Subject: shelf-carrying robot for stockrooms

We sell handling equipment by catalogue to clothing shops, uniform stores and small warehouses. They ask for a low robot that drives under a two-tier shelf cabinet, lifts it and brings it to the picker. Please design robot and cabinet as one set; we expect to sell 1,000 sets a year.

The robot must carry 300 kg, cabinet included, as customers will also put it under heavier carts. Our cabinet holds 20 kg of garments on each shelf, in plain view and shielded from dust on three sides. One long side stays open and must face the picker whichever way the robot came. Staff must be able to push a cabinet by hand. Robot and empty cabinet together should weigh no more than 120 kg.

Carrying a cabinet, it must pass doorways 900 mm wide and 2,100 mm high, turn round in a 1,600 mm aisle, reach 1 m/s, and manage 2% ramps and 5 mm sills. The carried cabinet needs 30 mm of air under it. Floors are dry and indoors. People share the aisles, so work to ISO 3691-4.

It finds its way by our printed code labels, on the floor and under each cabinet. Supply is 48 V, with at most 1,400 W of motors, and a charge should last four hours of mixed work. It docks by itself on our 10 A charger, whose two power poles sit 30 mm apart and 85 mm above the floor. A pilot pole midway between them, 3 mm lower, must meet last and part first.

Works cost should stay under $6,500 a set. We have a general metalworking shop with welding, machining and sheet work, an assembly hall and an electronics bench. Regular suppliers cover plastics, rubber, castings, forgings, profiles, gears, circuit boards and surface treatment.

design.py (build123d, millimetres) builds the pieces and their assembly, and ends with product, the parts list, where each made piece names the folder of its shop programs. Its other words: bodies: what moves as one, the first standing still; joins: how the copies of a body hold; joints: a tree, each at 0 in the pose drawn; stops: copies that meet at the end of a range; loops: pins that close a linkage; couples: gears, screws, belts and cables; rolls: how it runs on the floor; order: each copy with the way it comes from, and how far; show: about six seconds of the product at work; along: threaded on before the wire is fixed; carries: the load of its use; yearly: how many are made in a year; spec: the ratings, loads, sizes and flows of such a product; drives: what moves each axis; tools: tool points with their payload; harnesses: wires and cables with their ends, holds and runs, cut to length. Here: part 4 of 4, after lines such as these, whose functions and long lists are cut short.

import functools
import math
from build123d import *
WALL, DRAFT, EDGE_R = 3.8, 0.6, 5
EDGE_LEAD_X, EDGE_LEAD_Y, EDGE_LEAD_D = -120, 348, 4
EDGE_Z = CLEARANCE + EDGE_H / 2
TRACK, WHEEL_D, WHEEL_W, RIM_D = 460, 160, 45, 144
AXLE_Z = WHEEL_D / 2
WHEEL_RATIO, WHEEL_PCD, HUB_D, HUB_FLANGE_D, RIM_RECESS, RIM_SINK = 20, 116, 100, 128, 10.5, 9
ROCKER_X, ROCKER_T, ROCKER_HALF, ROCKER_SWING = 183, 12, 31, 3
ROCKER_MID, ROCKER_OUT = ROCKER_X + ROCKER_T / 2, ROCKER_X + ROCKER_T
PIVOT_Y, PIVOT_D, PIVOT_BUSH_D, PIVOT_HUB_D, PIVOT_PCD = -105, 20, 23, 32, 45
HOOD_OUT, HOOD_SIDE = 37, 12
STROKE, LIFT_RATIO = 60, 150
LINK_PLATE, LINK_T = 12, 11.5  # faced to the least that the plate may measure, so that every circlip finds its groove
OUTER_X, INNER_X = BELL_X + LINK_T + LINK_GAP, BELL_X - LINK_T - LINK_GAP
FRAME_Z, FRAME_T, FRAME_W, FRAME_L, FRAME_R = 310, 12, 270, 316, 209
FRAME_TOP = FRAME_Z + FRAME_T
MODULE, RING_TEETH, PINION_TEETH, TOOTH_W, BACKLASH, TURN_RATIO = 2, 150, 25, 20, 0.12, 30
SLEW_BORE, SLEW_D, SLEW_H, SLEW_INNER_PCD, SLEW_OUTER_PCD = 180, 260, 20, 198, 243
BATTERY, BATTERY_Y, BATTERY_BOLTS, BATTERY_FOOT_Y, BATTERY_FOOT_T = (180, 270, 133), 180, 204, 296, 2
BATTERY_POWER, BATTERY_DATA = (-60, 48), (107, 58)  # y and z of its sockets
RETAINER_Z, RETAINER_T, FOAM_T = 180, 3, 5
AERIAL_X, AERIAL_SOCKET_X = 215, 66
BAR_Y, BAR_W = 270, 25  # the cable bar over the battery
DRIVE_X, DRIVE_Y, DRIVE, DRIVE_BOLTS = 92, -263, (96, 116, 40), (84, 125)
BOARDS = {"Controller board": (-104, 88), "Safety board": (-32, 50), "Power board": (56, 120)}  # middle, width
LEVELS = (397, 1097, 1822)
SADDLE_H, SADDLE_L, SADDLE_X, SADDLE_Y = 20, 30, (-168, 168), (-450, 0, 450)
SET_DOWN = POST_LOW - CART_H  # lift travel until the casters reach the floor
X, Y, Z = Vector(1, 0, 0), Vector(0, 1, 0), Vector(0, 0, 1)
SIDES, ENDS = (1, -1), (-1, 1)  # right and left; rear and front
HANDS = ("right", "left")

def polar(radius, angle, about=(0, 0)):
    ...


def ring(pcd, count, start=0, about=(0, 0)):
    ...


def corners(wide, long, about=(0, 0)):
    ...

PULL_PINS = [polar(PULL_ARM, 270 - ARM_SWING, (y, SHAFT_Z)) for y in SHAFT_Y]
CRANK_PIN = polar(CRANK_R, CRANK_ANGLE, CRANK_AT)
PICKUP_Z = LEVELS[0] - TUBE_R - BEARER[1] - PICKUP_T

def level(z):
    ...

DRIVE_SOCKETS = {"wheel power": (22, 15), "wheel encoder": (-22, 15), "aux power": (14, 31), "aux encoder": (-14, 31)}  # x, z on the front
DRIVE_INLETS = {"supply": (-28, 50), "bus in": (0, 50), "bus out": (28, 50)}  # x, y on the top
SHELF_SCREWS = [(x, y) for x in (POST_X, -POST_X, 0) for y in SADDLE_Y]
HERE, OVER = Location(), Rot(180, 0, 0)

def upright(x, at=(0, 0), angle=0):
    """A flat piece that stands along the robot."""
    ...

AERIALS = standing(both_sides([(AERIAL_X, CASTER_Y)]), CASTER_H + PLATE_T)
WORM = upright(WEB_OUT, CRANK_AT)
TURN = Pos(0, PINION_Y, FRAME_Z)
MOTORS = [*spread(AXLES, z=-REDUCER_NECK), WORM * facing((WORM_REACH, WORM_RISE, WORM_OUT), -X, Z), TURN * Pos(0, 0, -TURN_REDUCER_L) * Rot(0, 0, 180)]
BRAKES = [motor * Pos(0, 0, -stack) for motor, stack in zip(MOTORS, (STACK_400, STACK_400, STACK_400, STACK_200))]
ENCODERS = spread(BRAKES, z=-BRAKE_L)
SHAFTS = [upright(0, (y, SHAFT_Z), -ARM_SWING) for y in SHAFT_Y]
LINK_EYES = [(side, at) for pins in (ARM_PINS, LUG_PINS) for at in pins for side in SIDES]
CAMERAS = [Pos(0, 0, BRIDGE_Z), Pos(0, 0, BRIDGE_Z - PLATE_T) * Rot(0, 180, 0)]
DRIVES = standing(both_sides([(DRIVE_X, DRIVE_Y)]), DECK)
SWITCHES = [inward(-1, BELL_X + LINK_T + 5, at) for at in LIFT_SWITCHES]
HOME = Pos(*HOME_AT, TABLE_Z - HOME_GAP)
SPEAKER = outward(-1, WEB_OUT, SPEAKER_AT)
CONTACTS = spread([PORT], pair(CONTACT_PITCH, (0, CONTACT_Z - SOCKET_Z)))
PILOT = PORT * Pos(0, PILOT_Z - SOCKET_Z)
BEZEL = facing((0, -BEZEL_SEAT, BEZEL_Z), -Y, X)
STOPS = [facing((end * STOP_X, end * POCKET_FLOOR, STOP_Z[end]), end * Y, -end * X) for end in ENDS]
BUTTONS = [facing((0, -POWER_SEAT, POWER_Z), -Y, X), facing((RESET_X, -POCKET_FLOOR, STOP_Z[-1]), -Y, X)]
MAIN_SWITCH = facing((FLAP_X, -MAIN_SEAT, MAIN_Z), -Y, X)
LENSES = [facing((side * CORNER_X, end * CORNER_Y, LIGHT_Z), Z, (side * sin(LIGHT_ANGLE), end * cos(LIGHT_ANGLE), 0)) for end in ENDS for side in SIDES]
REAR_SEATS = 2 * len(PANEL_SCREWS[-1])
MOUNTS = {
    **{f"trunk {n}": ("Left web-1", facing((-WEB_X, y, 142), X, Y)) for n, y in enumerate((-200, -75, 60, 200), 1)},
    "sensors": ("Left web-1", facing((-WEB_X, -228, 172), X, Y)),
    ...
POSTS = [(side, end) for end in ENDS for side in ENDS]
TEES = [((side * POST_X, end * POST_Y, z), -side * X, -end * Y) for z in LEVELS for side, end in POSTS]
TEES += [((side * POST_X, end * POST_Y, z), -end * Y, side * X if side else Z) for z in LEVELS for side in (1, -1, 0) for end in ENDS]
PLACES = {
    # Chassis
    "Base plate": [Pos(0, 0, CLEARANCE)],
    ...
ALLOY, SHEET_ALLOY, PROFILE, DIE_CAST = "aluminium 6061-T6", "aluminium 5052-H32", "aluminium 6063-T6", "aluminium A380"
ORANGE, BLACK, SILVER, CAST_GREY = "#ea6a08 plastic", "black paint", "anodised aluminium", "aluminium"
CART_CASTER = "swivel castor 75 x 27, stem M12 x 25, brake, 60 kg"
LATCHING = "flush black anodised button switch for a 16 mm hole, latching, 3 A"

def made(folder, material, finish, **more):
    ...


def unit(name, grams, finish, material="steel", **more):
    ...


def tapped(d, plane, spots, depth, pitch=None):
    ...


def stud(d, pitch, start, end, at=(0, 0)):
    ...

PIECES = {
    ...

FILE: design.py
    "Main switch nut": unit(LATCHING, 2.4, "nickel", "brass", threads=tapped(16, level(3), [(0, 0)], 3, 1)),
    "Light lens": made("light_lens", "PC", "#1db82a plastic"),
    "Light board": made("light_board", "FR4", "white"),
    "Light screw": {"bought": "TAPPING 2.2x6.5"},
    # Cabinet
    "Post": made("post", PROFILE, SILVER),
    "End rail": made("end_rail", PROFILE, SILVER),
    "Top end rail": made("top_end_rail", PROFILE, SILVER),
    "Base rail": made("base_rail", PROFILE, SILVER),
    "Long rail": made("long_rail", PROFILE, SILVER),
    "Knee brace": made("knee_brace", PROFILE, SILVER),
    "Tee clamp": made("tee_clamp", DIE_CAST, CAST_GREY),
    "Tapped tee clamp": made("tapped_tee_clamp", DIE_CAST, CAST_GREY),
    "Angle clamp": made("angle_clamp", DIE_CAST, CAST_GREY),
    "Tapped angle clamp": made("tapped_angle_clamp", DIE_CAST, CAST_GREY),
    "Clamp screw": {"bought": "ISO4762 M6x25", "finish": "zinc steel"},
    "Saddle": made("saddle", PROFILE, SILVER),
    "Shelf screw": {"bought": "TAPPING 4.2x22"},
    "Bottom shelf": made("bottom_shelf", "PP", "#efeae0 plastic"),
    "Middle shelf": made("middle_shelf", "acrylic", "clear"),
    "Roof": made("roof", "PP", "#efeae0 plastic"),
    "Lower post channel": made("lower_post_channel", PROFILE, SILVER),
    "Upper post channel": made("upper_post_channel", PROFILE, SILVER),
    "End channel": made("end_channel", PROFILE, SILVER),
    "Side channel": made("side_channel", PROFILE, SILVER),
    "End sill": made("end_sill", PROFILE, SILVER),
    "Side sill": made("side_sill", PROFILE, SILVER),
    "Sill screw": {"bought": "TAPPING 2.9x9.5"},
    "Lower end pane": made("lower_end_pane", "acrylic", "clear"),
    "Upper end pane": made("upper_end_pane", "acrylic", "clear"),
    "Lower side pane": made("lower_side_pane", "acrylic", "clear"),
    "Upper side pane": made("upper_side_pane", "acrylic", "clear"),
    "Bearer": made("bearer", PROFILE, "aluminium"),
    "Pickup sheet": made("pickup_sheet", SHEET_ALLOY, "aluminium"),
    "Rail sleeve": unit("steel spacer tube 4.3 x 6 x 25", 2.7, "zinc steel"),
    "Bearer sleeve": unit("aluminium spacer tube 4.3 x 8 x 16", 1.5, "aluminium", "aluminium"),
    "Bearer screw": {"bought": "ISO4762 M4x60"},
    "Bearer nut": {"bought": "ISO10511 M4"},
    "Caster plug": made("caster_plug", ALLOY, "aluminium"),
    "Cart caster head": unit(CART_CASTER, 90, "zinc steel", threads=[stud(12, 1.75, 0, 25)]),
    "Cart caster fork": unit(CART_CASTER, 190, "zinc steel"),
    "Cart caster pedal": unit(CART_CASTER, 35, "zinc steel"),
    "Cart caster wheel": unit(CART_CASTER, 100, "black rubber", "rubber"),
}


# ---------------------------------------------------------------- bodies, joins and joints


def every(*names):
    return [f"{name}-{k + 1}" for name in names for k in range(len(PLACES[name]))]


def share(k, count, *names):
    """The k-th of so many equal shares of each piece's copies."""
    return [copy for name in names for copy in every(name)[k * len(PLACES[name]) // count : (k + 1) * len(PLACES[name]) // count]]


def some(name, *numbers):
    return [f"{name}-{n}" for n in numbers]


def pinned(*numbers):
    return some("Link pin", *numbers) + some("Link circlip", *numbers)


def point(frame, at=(0, 0, 0)):
    return [round(v, 3) for v in (frame * Pos(*at)).position]


def way(frame, direction=Z):
    return [round(v, 5) for v in (frame * Pos(direction)).position - frame.position]


def hinge(name, on, frame, **more):
    return {"name": name, "type": "hinge", "on": on, "moves": name, "at": point(frame), "axis": way(frame), **more}


def joined(how, these, those):
    """Each of these to its own one of those; neighbours share one where there are fewer."""
    return [[copy, those[k * len(those) // len(these)], how] for k, copy in enumerate(these)]


LINKS = [f"{end} {hand} link" for end in ("rear", "front") for hand in HANDS]
RAILS = every("End rail", "Top end rail", "Base rail", "Long rail")
CABINET = every(*list(PLACES)[list(PLACES).index("Post") : list(PLACES).index("Cart caster fork")])

bodies, joints = {"chassis": ["Base plate-1"]}, []
for k, hand in enumerate(HANDS):
    bodies[f"{hand} rocker"] = share(k, 2, "Rocker", "Caster arm", "Rocker hub", "Hub screw", "Pivot bush", "Hub reducer carrier", "Carrier screw") + share(k, 3, "Servo stator", "Servo brake", "Servo encoder") + share(k, 4, "Motor screw", "Caster plate", "Caster screw")
    bodies[f"{hand} wheel"] = share(k, 2, "Wheel rim", "Wheel tread", "Wheel screw", "Hub reducer output")
    bodies[f"{hand} rotor"] = share(k, 3, "Servo rotor") + share(k, 2, "Hub reducer input")
    joints += [
        # The floor sets the beam: level on a flat one, and tilted only where its wheel or caster meets a sill or a dip.
        hinge(f"{hand} rocker", "chassis", upright(SIDES[k] * ROCKER_MID, (PIVOT_Y, AXLE_Z)), range=[-ROCKER_SWING, ROCKER_SWING]),
        hinge(f"{hand} wheel", f"{hand} rocker", upright(SIDES[k] * TRACK / 2, (0, AXLE_Z))),
        hinge(f"{hand} rotor", f"{hand} rocker", upright(MOTORS[k].position.X, (0, AXLE_Z))),
    ]
bodies |= {
    "lift": every("Lift frame", "Frame lug", "Gear cover", "Frame screw", "Guide post", "Guide washer", "Guide screw", "Slewing inner ring", "Slewing dowel", "Slewing screw", "Home switch", "Home switch nut")
    + every("Turn reducer head", "Turn reducer housing", "Reducer screw", "Turn stator", "Turn brake", "Turn encoder")
    + share(3, 4, "Motor screw")
    + pinned(5, 6, 7, 8),
    "turntable": every("Load plate", "Gear guard", "Gear ring", "Slewing outer ring", "Plate screw", "Home target", "Plate pad"),
    "pinion": every("Pinion", "Pinion key", "Pinion washer", "Pinion screw", "Turn reducer output"),
    "turn rotor": every("Turn rotor", "Turn reducer input"),
    "crank": ["Crank-1", "Worm reducer output-1", "Crank key-1", "Key screw-1", "Set screw-5", *pinned(12)],
    "lift rotor": ["Servo rotor-3", "Worm reducer input-1"],
    "connecting rod": ["Connecting rod-1", *some("Link bush", 13, 14)],
    "rear shaft": share(0, 2, "Cross shaft", "Bell crank", "Bearing inner ring") + some("Shaft key", 1, 2) + some("Set screw", 1, 2) + pinned(1, 2, 10) + ["Long link pin-1", "Link circlip-13"],
    "front shaft": share(1, 2, "Cross shaft", "Bell crank", "Bearing inner ring") + some("Shaft key", 3, 4) + some("Set screw", 3, 4) + pinned(3, 4, 9, 11),
    "right tie rod": ["Tie rod-1", *some("Link bush", 9, 10)],
    "left tie rod": ["Tie rod-2", *some("Link bush", 11, 12)],
    **{name: [f"Lift link-{n}", *some("Link bush", n, n + 4)] for n, name in enumerate(LINKS, 1)},
    "cabinet": CABINET,
}
LINK_MID, ROD_MID = OUTER_X + LINK_T / 2, INNER_X + LINK_T / 2
joints += [
    {"name": "lift", "type": "slide", "on": "chassis", "moves": "lift", "at": [0, 0, FRAME_Z], "axis": Z, "range": [-STROKE, 0]},
    hinge("turntable", "lift", Pos(0, 0, FRAME_TOP + SLEW_H / 2)),
    hinge("pinion", "lift", TURN),
    hinge("turn rotor", "lift", MOTORS[3]),
    hinge("crank", "chassis", WORM),
    hinge("lift rotor", "chassis", MOTORS[2]),
    hinge("connecting rod", "crank", upright(LINK_MID, CRANK_PIN)),
    hinge("rear shaft", "chassis", SHAFTS[0]),
    hinge("front shaft", "chassis", SHAFTS[1]),
    *(hinge(f"{hand} tie rod", "rear shaft", upright(side * ROD_MID, PULL_PINS[0])) for hand, side in zip(HANDS, SIDES)),
    *(hinge(name, f"{name.split()[0]} shaft", upright(side * LINK_MID, at)) for name, (side, at) in zip(LINKS, LINK_EYES)),
    # The cabinet only lies on the pads; set down, it stands on its casters and the robot drives away
    {"name": "cabinet", "type": "slide", "on": "turntable", "moves": "cabinet", "at": [0, 0, PICKUP_Z], "axis": Z, "range": [0, STROKE - SET_DOWN], "loose": True},
]
for k in range(4):
    for name, on, piece in (("caster", f"{HANDS[k]} rocker" if k < 2 else "chassis", "Caster"), ("cart caster", "cabinet", "Cart caster")):
        fork, wheel = f"{name} swivel {k + 1}", f"{name} wheel {k + 1}"
        bodies |= {fork: share(k, 4, f"{piece} fork"), wheel: share(k, 4, f"{piece} wheel")}
        joints += [hinge(fork, on, PLACES[f"{piece} fork"][k]), hinge(wheel, fork, PLACES[f"{piece} wheel"][k])]
    bodies[fork] += share(k, 4, "Cart caster pedal")
for name, copy, frame, travel in zip(("rear stop", "front stop", "power button", "reset button", "main switch"), every("Stop button head", "Push button cap", "Main switch cap"), [*STOPS, *BUTTONS, MAIN_SWITCH], (5, 5, 2.5, 2.5, 2.5)):
    bodies[name] = [copy]
    joints.append({**hinge(name, "chassis", frame * OVER), "type": "slide", "range": [0, travel]})  # a stop button also latches, and is twisted to let go

loops = [
    *({"between": [name, "lift"], "at": [side * LINK_MID, *at], "axis": X} for name, (side, at) in zip(LINKS, LINK_EYES[4:])),
    *({"between": [f"{hand} tie rod", "front shaft"], "at": [side * ROD_MID, *PULL_PINS[1]], "axis": X} for hand, side in zip(HANDS, SIDES)),
    {"between": ["connecting rod", "rear shaft"], "at": [LINK_MID, *PULL_PINS[0]], "axis": X},
]
couples = [
    *({"follows": f"{hand} rotor", "drive": f"{hand} wheel", "ratio": -WHEEL_RATIO, "between": share(k, 2, "Hub reducer input", "Hub reducer output"), "unit": True} for k, hand in enumerate(HANDS)),
    {"follows": "lift rotor", "drive": "crank", "ratio": LIFT_RATIO, "between": every("Worm reducer input", "Worm reducer output"), "unit": True},
    {"follows": "pinion", "drive": "turntable", "ratio": -RING_TEETH / PINION_TEETH, "between": every("Pinion", "Gear ring")},
    {"follows": "turn rotor", "drive": "pinion", "ratio": TURN_RATIO, "between": every("Turn reducer input", "Turn reducer output"), "unit": True},
]
# Wheels: 1.27 N m x 20 x 0.85; 400 kg in all at 0.5 m/s2 up a 2% slope ask 15 N m of each.
#   The rockers then put 840 N on each wheel, 520 on each rear caster and 600 on each front one (empty: 240, 120 and 125).
#   At a friction of 0.54, less the 0.3 of its thrust that the pivot's height takes off it, a wheel grips to 31 N m.
#   Braking shifts weight from the wheels to the front casters, so the robot can't pitch over these. The cabinet would tip on its pads from 3 m/s2; stops are ramped at 1.5.
# Lift: 1.27 N m x 150 x 0.75 x 0.95 for the links, on a lever of 32 mm at most; the full load asks 3,540 N. The worm can run back, so the brake holds it.
# Turntable: 0.64 N m x 180 x 0.8; the full load at 1 rad/s2 asks 50 N m.
drives = [
    *({"joint": f"{hand} wheel", "by": share(k, 3, "Servo stator", "Servo rotor"), "rated": 21.6, "peak": 64, "speed": 900, "brake": True} for k, hand in enumerate(HANDS)),
    # The motor turns the crank; force and speed vary along the stroke, and these are the least force and the mean speed
    {"joint": "lift", "by": share(2, 3, "Servo stator", "Servo rotor"), "rated": 4200, "peak": 7000, "speed": 30, "brake": True},
    {"joint": "turntable", "by": every("Turn stator", "Turn rotor"), "rated": 90, "peak": 180, "speed": 60, "brake": True},
]

joins = [
    # MIG, in jigs
    *joined("weld", every("Right web", "Left web", "Caster bracket", "Bumper rail"), ["Base plate-1"]),
    *joined("weld", ["Bridge-1", "Cable bar-1", "Caster bracket-1", "Bridge-1", "Cable bar-1", "Caster bracket-2"], every("Right web", "Left web")),
    *joined("weld", every("Caster arm"), every("Rocker")),
    ["Gear guard-1", "Load plate-1", "weld"],  # TIG stitches
    *joined("overmould", every("Wheel tread"), every("Wheel rim")),
    *joined("press", every("Pivot bush"), every("Rocker hub")),
    *joined("press", every("Link bush"), 2 * every("Lift link") + some("Tie rod", 1, 1, 2, 2) + 2 * ["Connecting rod-1"]),
    *joined("press", every("Bearing inner ring"), every("Cross shaft")),
    *joined("press", every("Caster plug"), every("Post")),
    ["Home target-1", "Load plate-1", "press"],
    *joined("press", every("Slewing dowel"), ["Slewing inner ring-1"]),
    *joined("press", every("Scanner dowel"), ["Base plate-1"]),
    # Clinched: the sheet flows into a groove of the shank
    *joined("press", every("Standoff"), ["Board tray-1"]),
    *joined("press", every("Rail nut"), every("Cover rail")),
    *joined("press", every("Socket nut"), ["Socket bracket-1"]),
    # Melted in with a hot tip
    *joined("press", every("Bezel insert"), ["Screen bezel-1"]),
    *joined("press", every("Panel insert")[:REAR_SEATS], ["Rear cover-1"]),
    *joined("press", every("Panel insert")[REAR_SEATS:], ["Front cover-1"]),
    # Pushed on by hand, and tipped off again
    *joined("press", every("Peg socket"), ["Service flap-1"]),
    # Each screw draws two halves onto the tube's end and onto the other tube's rib; only the first grip is named
    *joined("clamp", every("Tee clamp", "Angle clamp"), RAILS + every("Knee brace")),
    # Bonded, or self-adhesive
    *joined("glue", every("Peg socket"), ["Rear cover-1"]),
    *joined("glue", every("Stop sleeve"), every("Stop pin")),
    *joined("glue", every("Plate pad"), ["Load plate-1"]),
    *joined("glue", every("Tape switch"), every("Bumper rail")),
    *joined("glue", every("Light lens"), every("Rear cover", "Front cover")),
    *joined("glue", every("Tie mount"), [host for host, frame in MOUNTS.values()]),
    ["Battery pad-1", "Battery retainer-1", "glue"],
]


# ---------------------------------------------------------------- order of assembly
# Machine screws without a lock nut go in with thread locker; those that pass through plastic have a nylon patch instead.
# Bored seats place the guide bushes, and two dowels in a hole and a slot the slewing ring, which gives the gears their backlash.


def put(these, source=None, travel=40):
    step = {"put": [these] if isinstance(these, str) else these}
    return step if source is None else {**step, "from": list(source), "travel": travel}


def group(name, *steps):
    return {"group": name, "steps": list(steps)}


def from_sides(name, travel=40, sign=1):
    return [put(share(k, 2, name), sign * side * X, travel) for k, side in enumerate(SIDES)]


def along_axes(name, travel=30, sign=1, among=slice(None)):
    """Each copy comes in along its own z; copies that come the same way share a step."""
    steps = {}
    for copy, frame in list(zip(every(name), PLACES[name]))[among]:
        steps.setdefault(tuple(way(frame, sign * Z)), []).append(copy)
    return [put(these, source, travel) for source, these in steps.items()]


def mounts_on(*hosts):
    return [put(copy, way(frame), 20) for copy, (host, frame) in zip(every("Tie mount"), MOUNTS.values()) if host in hosts]


def motor_steps(k):
    parts = share(k, 3, "Servo stator", "Servo rotor", "Servo brake", "Servo encoder") if k < 3 else every("Turn stator", "Turn rotor", "Turn brake", "Turn encoder")
    return [put(parts, way(MOTORS[k], -Z)), put(share(k, 4, "Motor screw"), way(MOTORS[k], -Z), 150)]


def wheel_unit(k):
    out, own = SIDES[k] * X, lambda *names: share(k, 2, *names)
    return group(
        f"{HANDS[k]} wheel unit",
        put(own("Rocker")),
        put(own("Caster arm"), Z),
        put(own("Rocker hub"), -out, 60),
        put(own("Hub screw"), -out),
        *along_axes("Pivot bush", among=slice(2 * k, 2 * k + 2)),
        put(own("Hub reducer carrier", "Hub reducer input", "Hub reducer output"), out, 60),
        put(own("Carrier screw"), -out),
        *motor_steps(k),
        group(f"{HANDS[k]} tyred rim", put(own("Wheel rim")), {"put": own("Wheel tread"), "in_place": "poured"}),  # injected round the rim
        put(f"@{HANDS[k]} tyred rim", out, 60),
        put(own("Wheel screw"), out, 60),
    )


def caster_steps(k):
    return [put(share(k, 4, "Caster plate", "Caster fork", "Caster wheel"), -Z, 70), put(share(k, 4, "Caster screw"), -Z, 100)]


def shaft_unit(k):
    return group(
        ("rear shaft", "front shaft")[k],
        put(share(k, 2, "Cross shaft")),
        *along_axes("Shaft key", among=slice(2 * k, 2 * k + 2)),
        *(put(share(2 * k + j, 4, "Bell crank"), side * X, 60) for j, side in enumerate(SIDES)),
        *along_axes("Set screw", among=slice(2 * k, 2 * k + 2)),
        *(put(share(2 * k + j, 4, "Bearing inner ring", "Bearing outer ring"), side * X) for j, side in enumerate(SIDES)),
    )


def bushed(name):
    rod, *bushes = bodies[name]
    return group(name, put(rod), *(put(bush, way(PLACES["Link bush"][every("Link bush").index(bush)]), 20) for bush in bushes))


def pin_steps(among):
    return [*along_axes("Link pin", 32, -1, among), *along_axes("Link circlip", 6, 1, among)]


def cover_unit(k, *fittings):
    name, out, own = ("Rear", "Front")[k], ENDS[k] * Y, lambda *names: share(k, 2, *names)
    seats = slice(REAR_SEATS, None) if k else slice(REAR_SEATS)
    lights = []
    for n in (2 * k, 2 * k + 1):
        behind = way(LENSES[n], -X)
        lights += [put(share(n, 4, piece), behind) for piece in ("Light lens", "Light board", "Light screw")]
    return group(
        f"{name.lower()} cover",
        put(f"{name} cover-1"),
        *along_axes("Panel insert", 8, among=seats),
        *lights,
        put(own("Stop button body", "Stop button head"), out, 70),
        put(own("Stop button nut"), -out),
        put(own("Stop button contacts"), -out),
        *fittings,
    )


def clamp_steps(k):
    """Both clamps of the k-th rail."""
    head, own = TEES[2 * k][2], lambda name: some(name, 2 * k + 1, 2 * k + 2)
    under = [{"put": [half], "path": [[0, 0, -40], [0, -60 * end, 0], [-400, 0, 0]]} for half, end in zip(own("Tapped tee clamp"), ENDS)]  # in by the open side
    return [put(own("Tee clamp"), head), *(under if head == Z else [put(own("Tapped tee clamp"), -head)]), put(own("Clamp screw"), head)]


def tier(n):
    """Four rails slide down the posts with their clamps slack; the middle rail is clamped in between."""
    saddles, each = every("Saddle"), len(SADDLE_Y)
    slid = {2: some("End channel", 1, 5), 3: some("End channel", 2, 6), 4: ["End channel-3", *saddles[-4:-2]], 5: ["End channel-4", *saddles[-2:]], 9: ["Side channel-1"], 12: ["Side channel-2"]}
    steps, middle = [], 8 + 3 * n
    for k in (2 * n, 2 * n + 1, middle - 2, middle - 1, middle):
        threaded = slid.get(k, []) + (saddles[each * (k - 6) : each * (k - 5)] if k > 5 else [])
        fitting = [put(threaded, Y if k > 5 else X, 1000)] if threaded else []
        steps += [group(f"rail {k + 1}", put(RAILS[k]), *fitting, *(clamp_steps(k) if k != middle else [])), put(f"@rail {k + 1}", Z, LEVELS[2] - LEVELS[n] + 60)]
    return steps + clamp_steps(middle)


def brace_steps(k):
    knees, first = slice(2 * k, 2 * k + 2), len(TEES) + 2 * k
    return [put(f"Knee brace-{k + 1}", POSTS[k][1] * Y), *along_axes("Tapped angle clamp", among=knees), *along_axes("Angle clamp", among=knees), *along_axes("Clamp screw", 40, among=slice(first, first + 2))]


cabinet_steps = [
    put(every("Post")),
    put(every("Caster plug"), -Z),
    *tier(0),
    *(step for k in range(4) for step in brace_steps(k)),
    put(every("Bearer"), -Z, 250),
    put("Pickup sheet-1", -Z, 250),
    *(put(every("Bearer sleeve")[k::2], side * X) for k, side in enumerate(ENDS)),
    put(every("Rail sleeve"), Z),
    put(every("Bearer screw"), Z, 70),
    put(every("Bearer nut"), -Z),
    *(put(share(k, 4, "Cart caster head", "Cart caster fork", "Cart caster pedal", "Cart caster wheel"), -Z) for k in range(4)),
    put("Bottom shelf-1", Z, 1450),
    put([*every("End sill"), "Side sill-1"], Z, 1450),
    put(every("Shelf screw")[: len(SHELF_SCREWS)] + every("Sill screw"), Z),
    put(every("Lower post channel"), Z, 1450),
    put(every("Lower end pane", "Lower side pane"), Z, 1450),
    *tier(1),
    put("Middle shelf-1", Z, 750),
    put("Side sill-2", Z, 750),
    put(every("Shelf screw")[len(SHELF_SCREWS) : 2 * len(SHELF_SCREWS)], Z),
    put(every("Upper post channel"), Z, 750),
    put(every("Upper end pane", "Upper side pane"), Z, 750),
    *tier(2),
    put("Roof-1", Z),
    put(every("Shelf screw")[2 * len(SHELF_SCREWS) :], Z),
]

order = [
    put("Base plate-1"),
    put(every("Right web", "Left web"), Z),
    put(every("Caster bracket", "Bridge"), Z, 230),
    put("Cable bar-1", Z, 80),
    *(put(share(k, 2, name), end * Y, 150) for name in ("Bumper rail", "Tape switch") for k, end in enumerate(ENDS)),
    *caster_steps(2),
    *caster_steps(3),
    *from_sides("Stop pin", 110),
    *from_sides("Stop washer", 20, -1),
    *from_sides("Stop screw", 30, -1),
    *from_sides("Stop sleeve", 100),
    put(every("Bumper", "Scanner dowel"), Z, 230),
    put(every("Bumper sleeve"), Z),
    {"put": every("Battery runner"), "path": [[0, 0, 20], [0, 360, 0]]},
    put(every("Bumper screw", "Runner screw"), Z, 230),
    put(every("Guide bush"), Z, 60),
    put(every("Bush screw"), Z),
    *(put(share(k, 2, "Code camera", "Camera window"), side * Z, 230) for k, side in enumerate(SIDES)),
    put(every("Camera screw"), Z, 60),
    put(every("Camera nut"), -Z, 230),
    *from_sides("Grommet"),
    put("Cable bracket-1", X),
    put(every("Cable bracket screw"), X),
    put("Cable stay-1", Z, 230),
    *mounts_on(*every("Base plate", "Cable bar", "Cable bracket", "Cable stay")),
    # What lies on the base plate
    put(every("Servo drive", "Contactor"), Z, 230),
    group("socket bracket", put("Socket bracket-1"), put(every("Socket nut"), Y, 10)),
    put("@socket bracket", Z, 230),
    put(every("Drive screw", "Contactor screw", "Terminal nut") + every("Foot screw")[2:], Z, 230),
    group("socket", put("Charging socket-1"), put(every("Charging contact", "Pilot contact"), -Y, 50), *(put(share(k, 2, "Contact nut", "Pilot nut"), Y) for k in range(2))),
    put("@socket", -Y, 60),
    put(every("Socket screw"), -Y),
    group("tray", put("Board tray-1"), put(every("Standoff"), -Z), put(every(*BOARDS), Z), put(every("Board screw"), Z)),
    put("@tray", Z, 160),
    *mounts_on(*every("Right web", "Left web")),
    *from_sides("Tray screw", 20, -1),
    put("Speaker-1", -X),
    put(every("Speaker screw"), -X),
    # Wheel units
    *(step for k, side in enumerate(SIDES) for step in (wheel_unit(k), put(f"@{HANDS[k]} wheel unit", side * X, 240))),
    *from_sides("Pivot lug", 60),
    *along_axes("Lug screw", 90),
    *from_sides("Pivot pin", 120),
    *from_sides("Pivot washer", 20, -1),
    *from_sides("Pivot screw", 30, -1),
    *caster_steps(0),
    *caster_steps(1),
    # Cover rails, while a driver still reaches the screw under the lift gearmotor
    *(group(f"{hand} cover rail", put(f"Cover rail-{k + 1}"), put(share(k, 2, "Rail nut"), way(PLACES["Rail nut"][-k]), 10)) for k, hand in enumerate(HANDS)),
    *(put(f"@{hand} cover rail", side * X) for hand, side in zip(HANDS, SIDES)),
    put(every("Rail screw"), Z, 60),
    # Lift
    *(step for k, name in enumerate(("rear shaft", "front shaft")) for step in (shaft_unit(k), put(f"@{name}", Z, 110))),
    *along_axes("Bearing housing", 40, -1),
    *along_axes("Housing screw"),
    *(step for hand in HANDS for step in (bushed(f"{hand} tie rod"), {"put": [f"@{hand} tie rod"], "path": [[0, -330, 0]]})),
    *pin_steps(slice(8, 11)),
    group("lift switch 1", put("Lift switch-1"), put("Lift switch nut-2", -X)),
    group("lift switch 2", put("Lift switch-2"), put("Lift switch nut-4", -X)),
    put(some("Lift switch nut", 1, 3), X, 20),
    put(["@lift switch 1", "@lift switch 2"], -X, 50),
    group("lift gearmotor", put(every("Worm reducer housing", "Worm reducer input", "Worm reducer output")), *motor_steps(2), *mounts_on("Worm reducer housing-1"), *along_axes("Crank key")),
    put("@lift gearmotor", X, 140),
    put(every("Worm screw"), -X),
    put("Crank-1", -X),
    *along_axes("Set screw", 15, among=slice(4, 5)),
    *along_axes("Key screw", 15),
    bushed("connecting rod"),
    put("@connecting rod", Z, 130),
    put("Long link pin-1", -X, 50),
    put("Link circlip-13", X, 6),
    *pin_steps(slice(11, 12)),
    group("retainer", put("Battery retainer-1"), put("Battery pad-1", -Z), put("Navigation computer-1", Z), put(every("Computer screw"), Z)),
    put("@retainer", Z, 90),
    *from_sides("Retainer screw", 15, -1),
    put(every("Radio aerial"), Z, 160),
    put("Battery-1", Y, 360),
    put(every("Battery screw"), Z, 230),
    group("scanner", put("Scanner bracket-1"), put("Laser scanner-1", Z), put(every("Scanner screw"), -Z, 45)),
    put("@scanner", Z, 230),
    put(some("Foot screw", 1, 2), Z, 230),
    *(step for name in LINKS for step in (bushed(name), put(f"@{name}", Z, 60))),
    *pin_steps(slice(0, 4)),
    group(
        "lift frame",
        put("Lift frame-1"),
        put(every("Frame lug", "Guide post"), -Z),
        put(every("Guide washer", "Gear cover"), Z),
        put(every("Frame screw", "Guide screw"), Z),
        put(every("Turn reducer head", "Turn reducer housing", "Turn reducer input", "Turn reducer output"), -Z),
        put(every("Reducer screw"), Z),
        *motor_steps(3),
        put("Pinion key-1", Y, 15),
        *(put(every(name), Z) for name in ("Pinion", "Pinion washer", "Pinion screw")),
        put("Home switch-1", -Z),
        put("Home switch nut-1", -Z),
        put("Home switch nut-2", Z),
        group("slewing bearing", put(every("Slewing inner ring", "Slewing outer ring")), put(every("Slewing dowel"), -Z)),  # the anvil backs the inner ring
        put("@slewing bearing", Z),
        put(every("Slewing screw"), Z),
    ),
    put("@lift frame", Z, 200),
    *({"put": [f"Link pin-{n}"], "path": [[-31 * side, 0, 0], [0, 1.5 * y, 0]]} for n, (side, (y, z)) in enumerate(LINK_EYES[4:], 5)),
    *along_axes("Link circlip", 6, among=slice(4, 8)),
    # Covers, plate and cabinet
    cover_unit(
        0,
        *(put(share(k, 2, "Push button body", "Push button cap"), -Y, 70) for k in range(2)),
        put(every("Main switch body", "Main switch cap"), -Y, 70),
        put(every("Push button nut", "Main switch nut"), Y),
        group("bezel", put("Screen bezel-1"), put(every("Bezel insert"), Y)),
        put("@bezel", -Y),
        put(every("Screen module", "Screen glass"), Y),
        put(every("Screen screw"), Y),
        put(every("Peg socket"), -Y),
        put("Service flap-1", -Y),
        *mounts_on("Rear cover-1"),
    ),
    put("@rear cover", -Y, 300),
    cover_unit(1, *mounts_on("Front cover-1")),
    put("@front cover", Y, 490),
    *along_axes("Cover screw"),
    *({"put": [panel], "path": [[0, 0, 2], [0, end * 500, 0]]} for panel, end in zip(every("Rear top panel", "Front top panel"), ENDS)),
    *along_axes("Panel screw"),
    put("Gear ring-1", Z),
    group("load plate", put("Load plate-1"), put("Gear guard-1", -Z), put("Home target-1", Z), put(every("Plate pad"), Z)),
    put("@load plate", Z),
    put(every("Plate screw"), Z),
    group("cabinet", *cabinet_steps),
    put("@cabinet", Z, 330),
]


# ---------------------------------------------------------------- wiring
# Rails
#   BAT, 48 V: battery, 18 A while speeding up, fuse 25 A. DRIVE, 48 V: BAT through the contactor to both servo drives, 9 A each.
#   680 ohms across the contactor precharge the drives, and a diode across it returns braking current to the battery even when it is open.
#   CHARGER, 48 V 10 A: contacts, ideal diode and 15 A fuse. The battery can't feed the contacts, the controller measures that it doesn't, and a flat battery charges with all else off.
#   PILOT: the charger gives current while it finds 2.7 kohms here; the controller shorts them to end the charge at 95%.
#   +24V, 2.2 A of 3 (0.9 for three brakes: the lift works only at a standstill), and +5V, 0.5 A of 1: converters on the power board, behind a 3 A fuse.
#   The controller board parts +24V over two 2 A fuses, which guard the thin wires: one for the safety board and the brakes, one for all else.
#   BRAKE, 24 V: +24V through both safety relays in series; the brakes have no other supply.
# Motors, each with its brake and absolute encoder, which gives the rotor's angle with the brake shut: power lead and screened encoder cable
#   right wheel and lift: right drive. Left wheel and turntable: left drive.
#   The lift's channel is limited to 14 A: that gives the lift its peak force, and protects the worm gearbox if the lift is blocked.
#   The drives take their commands and 24 V for their logic by the bus, whose terminators are switched on in the right drive and the computer.
#   The same plugs bring both STO channels, the quick stop (GO) and BRAKE from the safety board.
# Safety board: both stops (two channels), both bumpers, both of the scanner's outputs, the contactor's mirror contact and reset.
#   A stop button or the scanner opens GO, and the drives ramp down at 1.5 m/s2; after 0.9 s the relays take away STO, BRAKE and the contactor. A bumper drops them at once.
#   The robot goes on by itself once the scanner's field has been clear for 2 s; after a stop button or a bumper it waits for reset.
# Scanner fields: UP, from the lift's switch, picks the one that leaves out the carried cabinet's casters; CREEP the short one for docking and turning under a cabinet.
#   The robot creeps, and reverses, at 0.15 m/s: it then stops in 12 mm, within the bumper's 15.
# Controller: lift and home switches and speaker (Sensors); screen, power button, rear lights (Rear panel); battery, computer (Trunk); front lights (Front panel).
#   The main switch behind the flap works the battery's own on-off input, and leaves the whole robot dead.
# Computer: both cameras by USB, the scanner by Ethernet, both aerials by coax; it slows the robot before the scanner's inner field trips.

POWER_LINK, SAFETY_LINK = ["+24V", "GND", "+5V", "PILOT", "VBAT", "VCHARGER"], ["+24V", "GND", "RUN", "UP", "CREEP"]
FUSE_FEED, SAFETY_FEED = "+24V>+24V_IN", "+24V_SAFETY>+24V"
BUS, DRIVE_STOP = ["+24V", "GND", "CANH", "CANL"], ["STO_A", "GND", "STO_B", "GO", "BRAKE", "GND"]
CONTACTOR_LINK, FRONT_STOP = ["RUN", "GND", "RELAYS_OFF", "ALL_OFF"], ["A1", "A_OK", "B1", "B_OK"]
SCANNER_LINK = ["+24V", "GND", "OSSD_A", "UP", "OSSD_B", "CREEP"]
COLOURS = {"+24V": "red", FUSE_FEED: "red", SAFETY_FEED: "red", "GND": "black", "+5V": "orange", "CANH": "yellow", "CANL": "green", "LIGHT": "blue", "PACK_ON": "violet", "STO_A": "brown", "STO_B": "grey", "BRAKE": "yellow"}


def header(board, ref, **more):
    return {"board": f"{board} board-1", "ref": ref, **more}


def plug(on, by, frame, at, out, row=X, **more):
    return {"on": on, "by": by, "at": point(frame, at), "out": way(frame, out), "row": way(frame, row), **more}


def drive_socket(k, name, by):
    x, z = DRIVE_SOCKETS[name]
    return plug(f"Servo drive-{k + 1}", by, DRIVES[k], (x, DRIVE[1] / 2 + 1, z), Y, keyed="black for the wheel, white for the second axis")


def drive_inlet(k, name):
    return plug(f"Servo drive-{k + 1}", "XT60" if name == "supply" else "Micro-Fit 2x5", DRIVES[k], (*DRIVE_INLETS[name], DRIVE[2] + 1), Z, keyed="by its lead's length")


def computer_socket(by, x, end):
    return plug("Navigation computer-1", by, PLACES["Navigation computer"][0], (x, end * 33, 8), end * Y)


def stop_terminals(k):
    pins = {str(n): point(STOPS[k], (y, x, -47)) for n, (x, y) in enumerate(corners(20, 10), 1)}
    return plug(f"Stop button contacts-{k + 1}", "ferrule", STOPS[k], (0, 0, -47), -Z, pins=pins)


def tape_leads(k):
    return plug(f"Tape switch-{k + 1}", "lead", HERE, (EDGE_LEAD_X, ENDS[k] * EDGE_LEAD_Y, EDGE_Z + EDGE_LEAD_D / 2), Z, pitch=2)


def ties(d, *names):
    """Ties on these mounts, round a bundle of that diameter."""
    return {name: {"tie": f"Tie mount-{list(MOUNTS).index(name) + 1}", "at": point(MOUNTS[name][1], (0, 0, 5.2 + d / 2)), "along": way(MOUNTS[name][1], X)} for name in names}


def breakout(at, along):
    return {"at": at, "along": list(along)}


def braided(*via):
    return {"via": list(via), "cover": "braid"}


def signal_wires(start, first, end, nets, amps, size="AWG24", to=1):
    """From neighbouring pins of one plug to neighbouring pins of the other."""
    return [[net, f"{start}.{first + k}", f"{end}.{to + k}", f"{size} {COLOURS.get(net, 'white')}", amps] for k, net in enumerate(nets)]


def power_pair(net, amps):
    return [["GND", "board.1", "far.1", "AWG12 silicone black", amps], [net, "board.2", "far.2", "AWG12 silicone red", amps]]


def cable(kind, start, end, nets, colours, first=1, amps=0.1, to=1):
    return {"kind": kind, "from": start, "to": end, "cores": [[net, str(first + k), str(to + k), colour, amps] for k, (net, colour) in enumerate(zip(nets, colours.split()))]}


def paired(start, first, end, nets, amps, to=1):
    return cable(f"{len(nets)}x0.14 twisted-pair cable", start, end, nets, "white brown green yellow grey pink", first, amps, to)


def cover_plug(side, mate, **more):
    """One half of the pair at which the front cover parts from the trunk; it lies over the cable bar, under the top panel."""
    return {"by": "Micro-Fit 2x4", "mates": mate, "at": [-5, BAR_Y, RETAINER_Z + 14], "out": list(side * X), "row": list(Y), **more}


def harness(name, after, ends, runs, **more):
    return {"name": name, "after": after, "ends": ends, "runs": runs, **more}

def motor_harness(name, after, k, holds, *runs):
    axis, amps = ("wheel", "aux")[k // 2], 8.5 if k < 3 else 5
    brake, encoder = (every(f"Servo {part}", f"Turn {part}")[k] for part in ("brake", "encoder"))
    ends = {
        "motor": plug(brake, "lead", BRAKES[k], (HOOD_OUT, HOOD_SIDE, -3), Z, pins={str(n): point(BRAKES[k], (*at, -3)) for n, at in enumerate(ring(4.2, 5, 0, (HOOD_OUT, HOOD_SIDE)), 1)}),
        "encoder": plug(encoder, "mould", ENCODERS[k], (HOOD_OUT, -HOOD_SIDE, -3), Z),
        "power": drive_socket(k % 2, f"{axis} power", "Mini-Fit 2x3"),
        "feedback": drive_socket(k % 2, f"{axis} encoder", "Micro-Fit 2x3"),
    }
    cores = (("U", "AWG18 silicone red", amps), ("V", "AWG18 silicone white", amps), ("W", "AWG18 silicone black", amps), ("BRAKE+", "AWG24 silicone yellow", 0.3), ("BRAKE-", "AWG24 silicone blue", 0.3))
    wires = [[f"M{k + 1}_{net}", f"power.{n}", f"motor.{n}", size, current] for n, (net, size, current) in enumerate(cores, 1)]
    feedback = cable("4x0.14 screened twisted-pair robot cable", "feedback", "encoder", [f"E{k + 1}_{net}" for net in ("5V", "0V", "SD+", "SD-", "SCREEN")], "red black blue white screen")
    return harness(name, after, ends, list(runs), holds=holds, wires=wires, cables=[feedback])


def bus_harness(name, after, ends, runs, stop_from, **more):
    return harness(name, after, ends, runs, cables=[paired("a", 1, "b", BUS, 0.6)], wires=signal_wires(*stop_from, "b", DRIVE_STOP, 0.9, to=len(BUS) + 1), **more)


def aerial_harness(k):
    side, tie = SIDES[k], f"{HANDS[k]} aerial"
    ends = {"a": computer_socket("SMA", side * AERIAL_SOCKET_X, 1), "b": plug(f"Radio aerial-{k + 1}", "mould", AERIALS[k], (0, 8, 8), Y)}
    run = ["a", (160, 150)[k], [side * 72, 226, 196], [side * 104, 244, 208], tie, (140, 150)[k], [side * 192, 276, 170], [side * 212, 282, 125], "b"]
    return harness(f"{tie.capitalize()} lead", "Radio aerial-1", ends, [run], holds=ties(2.5, tie), cables=[{"kind": "RG316 coax", "d": 2.5, "from": "a", "to": "b", "amps": 0.05}])


harnesses = [
    motor_harness(
        "Right wheel motor", "Pivot screw-2", 0, ties(9, "right wheel"),
        braided("power", 75, "right wheel", 125, [116, -85, 46], [122, -52, 62], "motor"),
        ["feedback", 85, "right wheel", 140, [104, -88, 58], [98, -52, 88], "encoder"],
    ),
    motor_harness(
        "Left wheel motor", "Pivot screw-2", 1, ties(9, "left wheel"),
        braided("power", 80, "left wheel", 135, [-116, -85, 56], [-122, -52, 84], "motor"),
        ["feedback", 75, "left wheel", 130, [-106, -84, 48], [-98, -48, 64], "encoder"],
    ),
    motor_harness(
        "Lift motor", "Worm screw-1", 2, ties(9, "lift"),
        braided("power", 290, [112, -170, 76], [136, -158, 104], [163, -156, 117], [205, -152, 124], [244, -140, 175], "lift", 106, [254, -45, 242], "motor"),
        ["feedback", 340, [84, -165, 70], [118, -147, 100], [163, -148, 117], [215, -144, 124], [252, -146, 170], "lift", 134, [254, -30, 210], "encoder"],
    ),
    motor_harness(
        "Turn motor", "@lift frame", 3, ties(6, "turn power", "turn encoder"),
        braided("power", 80, [-96, -170, 70], "turn power", 195, [-112, -166, 175], [-76, -180, 212], [-42, -187, 188], "motor"),
        ["feedback", 100, [-115, -150, 70], "turn encoder", 220, [-120, -134, 165], [-82, -146, 206], [-40, -160, 172], "encoder"],
    ),
    harness(
        "Battery lead", "Tray screw-4", {"board": header("Power", "J1"), "far": plug("Battery-1", "XT60", PLACES["Battery"][0], (BATTERY[0] / 2 + 3, *BATTERY_POWER), X, Y, after="Battery screw-1")},
        [braided("board", 130, [96, -222, 162], [84, -190, 144], "feed 3", 165, [92, -115, 106], [135, -85, 108], "feed 2", 78, "feed 1", 125, [146, 100, 112], "far")], holds=ties(10, "feed 1", "feed 2", "feed 3"), wires=power_pair("BAT", 18),
    ),
    harness("Right drive supply", "Tray screw-4", {"board": header("Power", "J3", keyed="either drive may take it"), "far": drive_inlet(0, "supply")}, [["board", 135, [70, -218, 162], [64, -198, 135], "far"]], wires=power_pair("DRIVE", 9)),
    harness("Left drive supply", "Tray screw-4", {"board": header("Power", "J4", keyed="either drive may take it"), "far": drive_inlet(1, "supply")}, [braided("board", 210, [-10, -228, 165], [-85, -216, 148], [-118, -213, 112], "far")], wires=power_pair("DRIVE", 9)),
    harness(
        "Contactor leads", "Tray screw-4",
        {
            "board": header("Power", "J2", keyed="black housing"),
            "safety": header("Safety", "J5"),
            "coil": plug("Contactor-1", "lead", PLACES["Contactor"][0], (*polar(20, -30), 20), Vector(polar(1, -30)), Z, pitch=2),
            **{name: plug("Contactor-1", "ring M5", PLACES["Contactor"][0], (x, 0, 53), -Y, Z) for name, x in (("in", -10), ("out", 10))},
        },
        [
            ["board", 68, [48, -238, 168], "top"],
            ["safety", 130, [-12, -248, 150], [30, -242, 178], "top"],
            braided("top", 90, [50, -180, 150], "fork"),
            ["fork", 100, [36, -132, 90], [8, -126, 86], "in"],
            ["fork", 80, [38, -124, 86], "out"],
            ["fork", 105, [52, -122, 62], "coil"],
        ],
        holds={"top": breakout([48, -212, 172], Y), **ties(10, "fork")},
        wires=[["DRIVE", "board.1", "out.1", "AWG12 silicone orange", 18], ["FUSED", "board.2", "in.1", "AWG12 silicone red", 18], *signal_wires("safety", 1, "coil", CONTACTOR_LINK, 0.13)],
    ),
    harness(
        "Charging leads", "Tray screw-4",
        {"board": header("Power", "J5"), **{name: plug(f"Charging contact-{k + 1}", "ring M6", CONTACTS[k], (0, 0, -3.2), ENDS[k] * X, -Z) for k, name in enumerate(("minus", "plus"))}},
        [["board", 140, [0, -326, 150], [-40, -339, 120], [-44, -339, 92], "minus"], ["board", 115, [26, -326, 146], [44, -339, 120], [44, -339, 92], "plus"]],
        wires=[["GND", "board.1", "minus.1", "AWG16 silicone black", 10], ["CHARGER", "board.2", "plus.1", "AWG16 silicone red", 10]],
    ),
    harness("Pilot lead", "Tray screw-4", {"a": header("Power", "J7"), "b": plug("Pilot contact-1", "ring M4", PILOT, (0, 0, -2.2), Y, -Z)}, [["a", 110, [52, -332, 136], [10, -342, 128], "b"]], wires=signal_wires("a", 1, "b", ["PILOT"], 0.01, "AWG22")),
    harness("Power link", "Tray screw-4", {"a": header("Power", "J6"), "b": header("Controller", "J1")}, [braided("a", 125, [0, -284, 146], [-55, -290, 146], "b")], wires=signal_wires("a", 1, "b", [FUSE_FEED, *POWER_LINK[1:]], 2.2, "AWG22")),
    harness("Safety link", "Tray screw-4", {"a": header("Controller", "J2"), "b": header("Safety", "J1")}, [["a", 50, [-60, -262, 136], "b"]], wires=signal_wires("a", 1, "b", [SAFETY_FEED, *SAFETY_LINK[1:]], 1.3)),
    bus_harness(
        "Drive bus", "Tray screw-4", {"a": header("Controller", "J4"), "safety": header("Safety", "J6", keyed="yellow housing"), "b": drive_inlet(1, "bus in")},
        [["a", 95, [-88, -220, 134], [-92, -204, 112], "b"], ["safety", 115, [-52, -228, 136], [-78, -208, 124], "b"]], ("safety", 1),
    ),
    bus_harness(
        "Drive bus link", "Drive screw-1", {"a": drive_inlet(1, "bus out"), "b": drive_inlet(0, "bus in")},
        [["a", 130, [-52, -213, 106], [-36, -216, 70], "bus", 175, [34, -216, 62], [46, -198, 98], [78, -200, 112], "b"]], ("a", len(BUS) + 1), holds=ties(6, "bus"),
    ),
    harness(
        "Sensors", "@lift frame",
        {
            "board": header("Controller", "J6"),
            **{name: plug(f"Lift switch-{k + 1}", "mould", SWITCHES[k], (0, 0, -55), -Z) for k, name in enumerate(("up", "down"))},
            "home": plug("Home switch-1", "mould", HOME, (0, 0, -62), -Z),
            "speaker": plug("Speaker-1", "lead", SPEAKER, (-25, 0, 14), -X, Z, pitch=2),
        },
        [
            braided("board", 95, [-145, -272, 152], "sensors"),
            ["sensors", 190, [-140, -190, 170], [-163, -168, 162], [-200, -152, 164], [-206, -116, 165], "up"],
            ["sensors", 260, [-140, -188, 172], [-163, -168, 170], [-208, -148, 176], [-214, -66, 172], "down"],
            ["sensors", 130, [-146, -190, 166], [-163, -176, 163], [-182, -196, 144], "speaker"],
            ["sensors", 178, [-138, -200, 184], [-100, -204, 220], [-70, -186, 250], "home"],
        ],
        holds=ties(8, "sensors"),
        wires=signal_wires("board", 10, "speaker", ["+5V", "SPEAKER"], 0.15),
        cables=[cable("3x0.14 robot cable", "board", name, ["+24V", "GND", name.upper()], "brown blue black", 3 * k + 1, 0.02) for k, name in enumerate(("up", "down", "home"))],
    ),
    harness(
        "Trunk", "Tray screw-4",
        {
            "controller": header("Controller", "J3"),
            "safety": header("Safety", "J3"),
            "computer": computer_socket("Micro-Fit 2x2", -45, 1) | {"after": "@retainer"},
            "battery": plug("Battery-1", "Micro-Fit 1x4", PLACES["Battery"][0], (-BATTERY[0] / 2 - 3, *BATTERY_DATA), -X, Y, keyed="one row, where the computer has two", after="Battery screw-1"),
            "scanner": plug("Laser scanner-1", "M8 6", PLACES["Laser scanner"][0], (-25, -8, 18), -X, Y, after="@scanner"),
            "bumper": tape_leads(1),
            "cover": cover_plug(-1, "Front panel.trunk"),
        },
        [
            ["controller", 70, [-132, -232, 138], "trunk 1"],
            braided("safety", 180, [-48, -238, 150], [-130, -240, 154], "trunk 1"),
            braided("trunk 1", 130, "trunk 2", 136, "trunk 3", 145, "trunk 4"),
            ["trunk 4", 130, [-138, 272, 112], "battery"],
            ["trunk 4", 165, [-136, 245, 116], [-126, 268, 60], "nose", 65, [-122, 334, 56], "bumper"],
            ["trunk 4", 230, [-146, 280, 126], [-125, 328, 94], "scanner"],
            braided("trunk 4", 150, [-142, 240, 156], [-122, 247, 186], [-100, 265, 194], "crossing"),
            ["crossing", 120, [-46, 246, 192], "computer"],
            ["crossing", 61, "cover"],
        ],
        holds=ties(13, "trunk 1", "trunk 2", "trunk 3", "trunk 4") | ties(8, "crossing") | ties(4, "nose"),
        cables=[
            paired("controller", 1, "computer", BUS, 0.5),
            paired("controller", 5, "battery", ["PACK_ON", *BUS[1:]], 0.05),
            paired("controller", 9, "cover", 2 * ["+24V", "LIGHT"], 0.02, to=5),
            paired("safety", 1, "cover", FRONT_STOP, 0.03),
            paired("safety", 5, "bumper", ["FRONT_EDGE", "GND"], 0.01),
            paired("safety", 7, "scanner", SCANNER_LINK, 0.15),
        ],
    ),
    harness(
        "Front panel", every("Tie mount")[-1],
        {"trunk": cover_plug(1, "Trunk.cover", after="@front cover"), "stop": stop_terminals(1), **{hand: {"board": f"Light board-{k + 3}", "ref": "J1"} for k, hand in enumerate(HANDS)}},
        [
            ["trunk", 50, "branch"],
            ["branch", 96, [84, 268, 196], [110, 254, 186], "stop"],
            ["branch", 200, [100, 274, 212], [160, 278, 216], [208, 292, 224], "right"],
            ["branch", 150, [72, 300, 212], [45, 345, 218], "brow 1", 160, "brow 2", 95, [-208, 300, 222], "left"],
        ],
        holds={"branch": breakout([50, BAR_Y, 204], X), **ties(3, "brow 1", "brow 2")},
        wires=[*signal_wires("trunk", 1, "stop", FRONT_STOP, 0.03), *(wire for k, hand in enumerate(HANDS) for wire in signal_wires("trunk", 5 + 2 * k, hand, ["+24V", "LIGHT"], 0.02, "AWG26"))],
    ),
    harness(
        "Rear panel", "@rear cover",
        {
            "controller": header("Controller", "J5"),
            "safety": header("Safety", "J2"),
            "screen": plug("Screen module-1", "JST XH 4", BEZEL, (-40, 20, -WALL - 9), -Z),
            "stop": stop_terminals(0),
            **{name: plug(f"Push button body-{k + 1}", "lead", BUTTONS[k], (0, 0, -26), -Z, pitch=4) for k, name in enumerate(("power", "reset"))},
            "main": plug("Main switch body-1", "lead", MAIN_SWITCH, (0, 0, -26), -Z, pitch=4),
            **{hand: {"board": f"Light board-{k + 1}", "ref": "J1"} for k, hand in enumerate(HANDS)},
        },
        [
            ["controller", 60, "root"],
            ["safety", 55, "root"],
            ["root", 70, [-50, -325, 190], "screen"],
            braided("root", 105, [-68, -280, 204], "corner"),
            ["corner", 50, [-118, -250, 212], "stop"],
            ["corner", 105, [-150, -256, 212], "reset"],
            ["corner", 170, [-170, -256, 222], [-214, -290, 230], "left"],
            braided("root", 170, [-50, -326, 222], [-10, -346, 252], "ledge 1"),
            ["ledge 1", 115, [52, -336, 250], [24, -318, 244], "power"],
            ["ledge 1", 130, "ledge 2", 115, [212, -302, 240], "right"],
            ["ledge 2", 110, [168, -312, 244], [132, -298, 216], "main"],
        ],
        holds={"root": breakout([-62, -316, 162], Z), "corner": breakout([-96, -250, 212], -X), **ties(3.5, "ledge 1", "ledge 2")},
        wires=[
            *signal_wires("controller", 1, "screen", ["+5V", "GND", "TX", "RX"], 0.25),
            *signal_wires("controller", 5, "power", ["BUTTON", "GND"], 0.01),
            *signal_wires("controller", 11, "main", ["PACK_ON", "GND"], 0.01),
            *(wire for k, hand in enumerate(HANDS) for wire in signal_wires("controller", 7 + 2 * k, hand, ["+24V", "LIGHT"], 0.02, "AWG26")),
            *signal_wires("safety", 1, "stop", ["+24V", "A1", "+24V", "B1"], 0.03),
            *signal_wires("safety", 5, "reset", ["RESET", "GND"], 0.01),
        ],
    ),
    harness("Rear bumper leads", "Tray screw-4", {"a": header("Safety", "J4"), "b": tape_leads(0)}, [{"via": ["a", 175, [-56, -336, 130], [-100, -346, 95], "b"], "cover": "twisted"}], wires=signal_wires("a", 1, "b", ["REAR_EDGE", "GND"], 0.01)),
    *(aerial_harness(k) for k in range(2)),
    *(
        harness(f"{name} camera cable", "@retainer", {"a": computer_socket("USB-C", x, -1), "b": plug(f"Code camera-{k + 1}", "mould", CAMERAS[k], (8, 21, 11), Y)}, [["a", free, "b"]], cables=[{"kind": "USB cable", "d": 3, "from": "a", "to": "b", "amps": 0.3}])
        for k, (name, x, free) in enumerate((("Shelf", 15, 85), ("Floor", -15, 70)))
    ),
    harness(
        "Scanner data cable", "@scanner", {"a": computer_socket("RJ45", 45, 1), "b": plug("Laser scanner-1", "M8 4", PLACES["Laser scanner"][0], (25, -8, 18), X, Y)},
        [["a", 90, "data", 205, [56, 326, 172], [72, 336, 128], [96, 336, 102], "b"]], holds=ties(4, "data"), cables=[{"kind": "Cat6 slim patch cable", "d": 3.8, "from": "a", "to": "b", "amps": 0.1}],
    ),
]

product = {
    "name": "Under-ride lifting robot with shelf cabinet",
    "yearly": 1000,
    "pieces": PIECES,
    "bodies": bodies,
    "joins": joins,
    "joints": joints,
    "loops": loops,
    "couples": couples,
    "drives": drives,
    "stops": [{"joint": f"{hand} rocker", "at": end * ROCKER_SWING, "between": share(k, 2, "Rocker", "Stop sleeve")} for k, hand in enumerate(HANDS) for end in ENDS],
    "rolls": {"along": Y, "wheels": [[f"{hand} wheel", f"Wheel tread-{k + 1}"] for k, hand in enumerate(HANDS)] + [[f"caster wheel {n}", f"Caster wheel-{n}"] for n in range(1, 5)]},
    "tools": [{"on": "Load plate-1", "at": [0, 0, PICKUP_Z], "payload_kg": 300}],
    # The robot carries 300 kg; this cabinet takes 20 kg on each shelf.
    "carries": [{"on": ["Load plate-1"], "newtons": 2950}, {"on": ["Bottom shelf-1"], "newtons": 200}, {"on": ["Middle shelf-1"], "newtons": 200}],
    "harnesses": harnesses,
    "order": order,
    "show": [
        {"move": {"lift": -SET_DOWN}, "seconds": 0.8},
        {"move": {"lift": -STROKE, "cabinet": STROKE - SET_DOWN}, "seconds": 0.6},
        {"move": {"lift": -SET_DOWN, "cabinet": 0}, "seconds": 0.6},
        {"move": {"lift": 0}, "seconds": 0.8},
        {"move": {"roll": 600}, "seconds": 1.6},
        {"move": {"turntable": 90}, "seconds": 1.5},
        {"move": {"lift": -SET_DOWN}, "seconds": 0.8},
    ],
    # The watts are those of the four motors, which never give them together; the controller holds the battery to 860 W
    "spec": {"grams": 120000, "volts": 48, "watts": 1400},
}
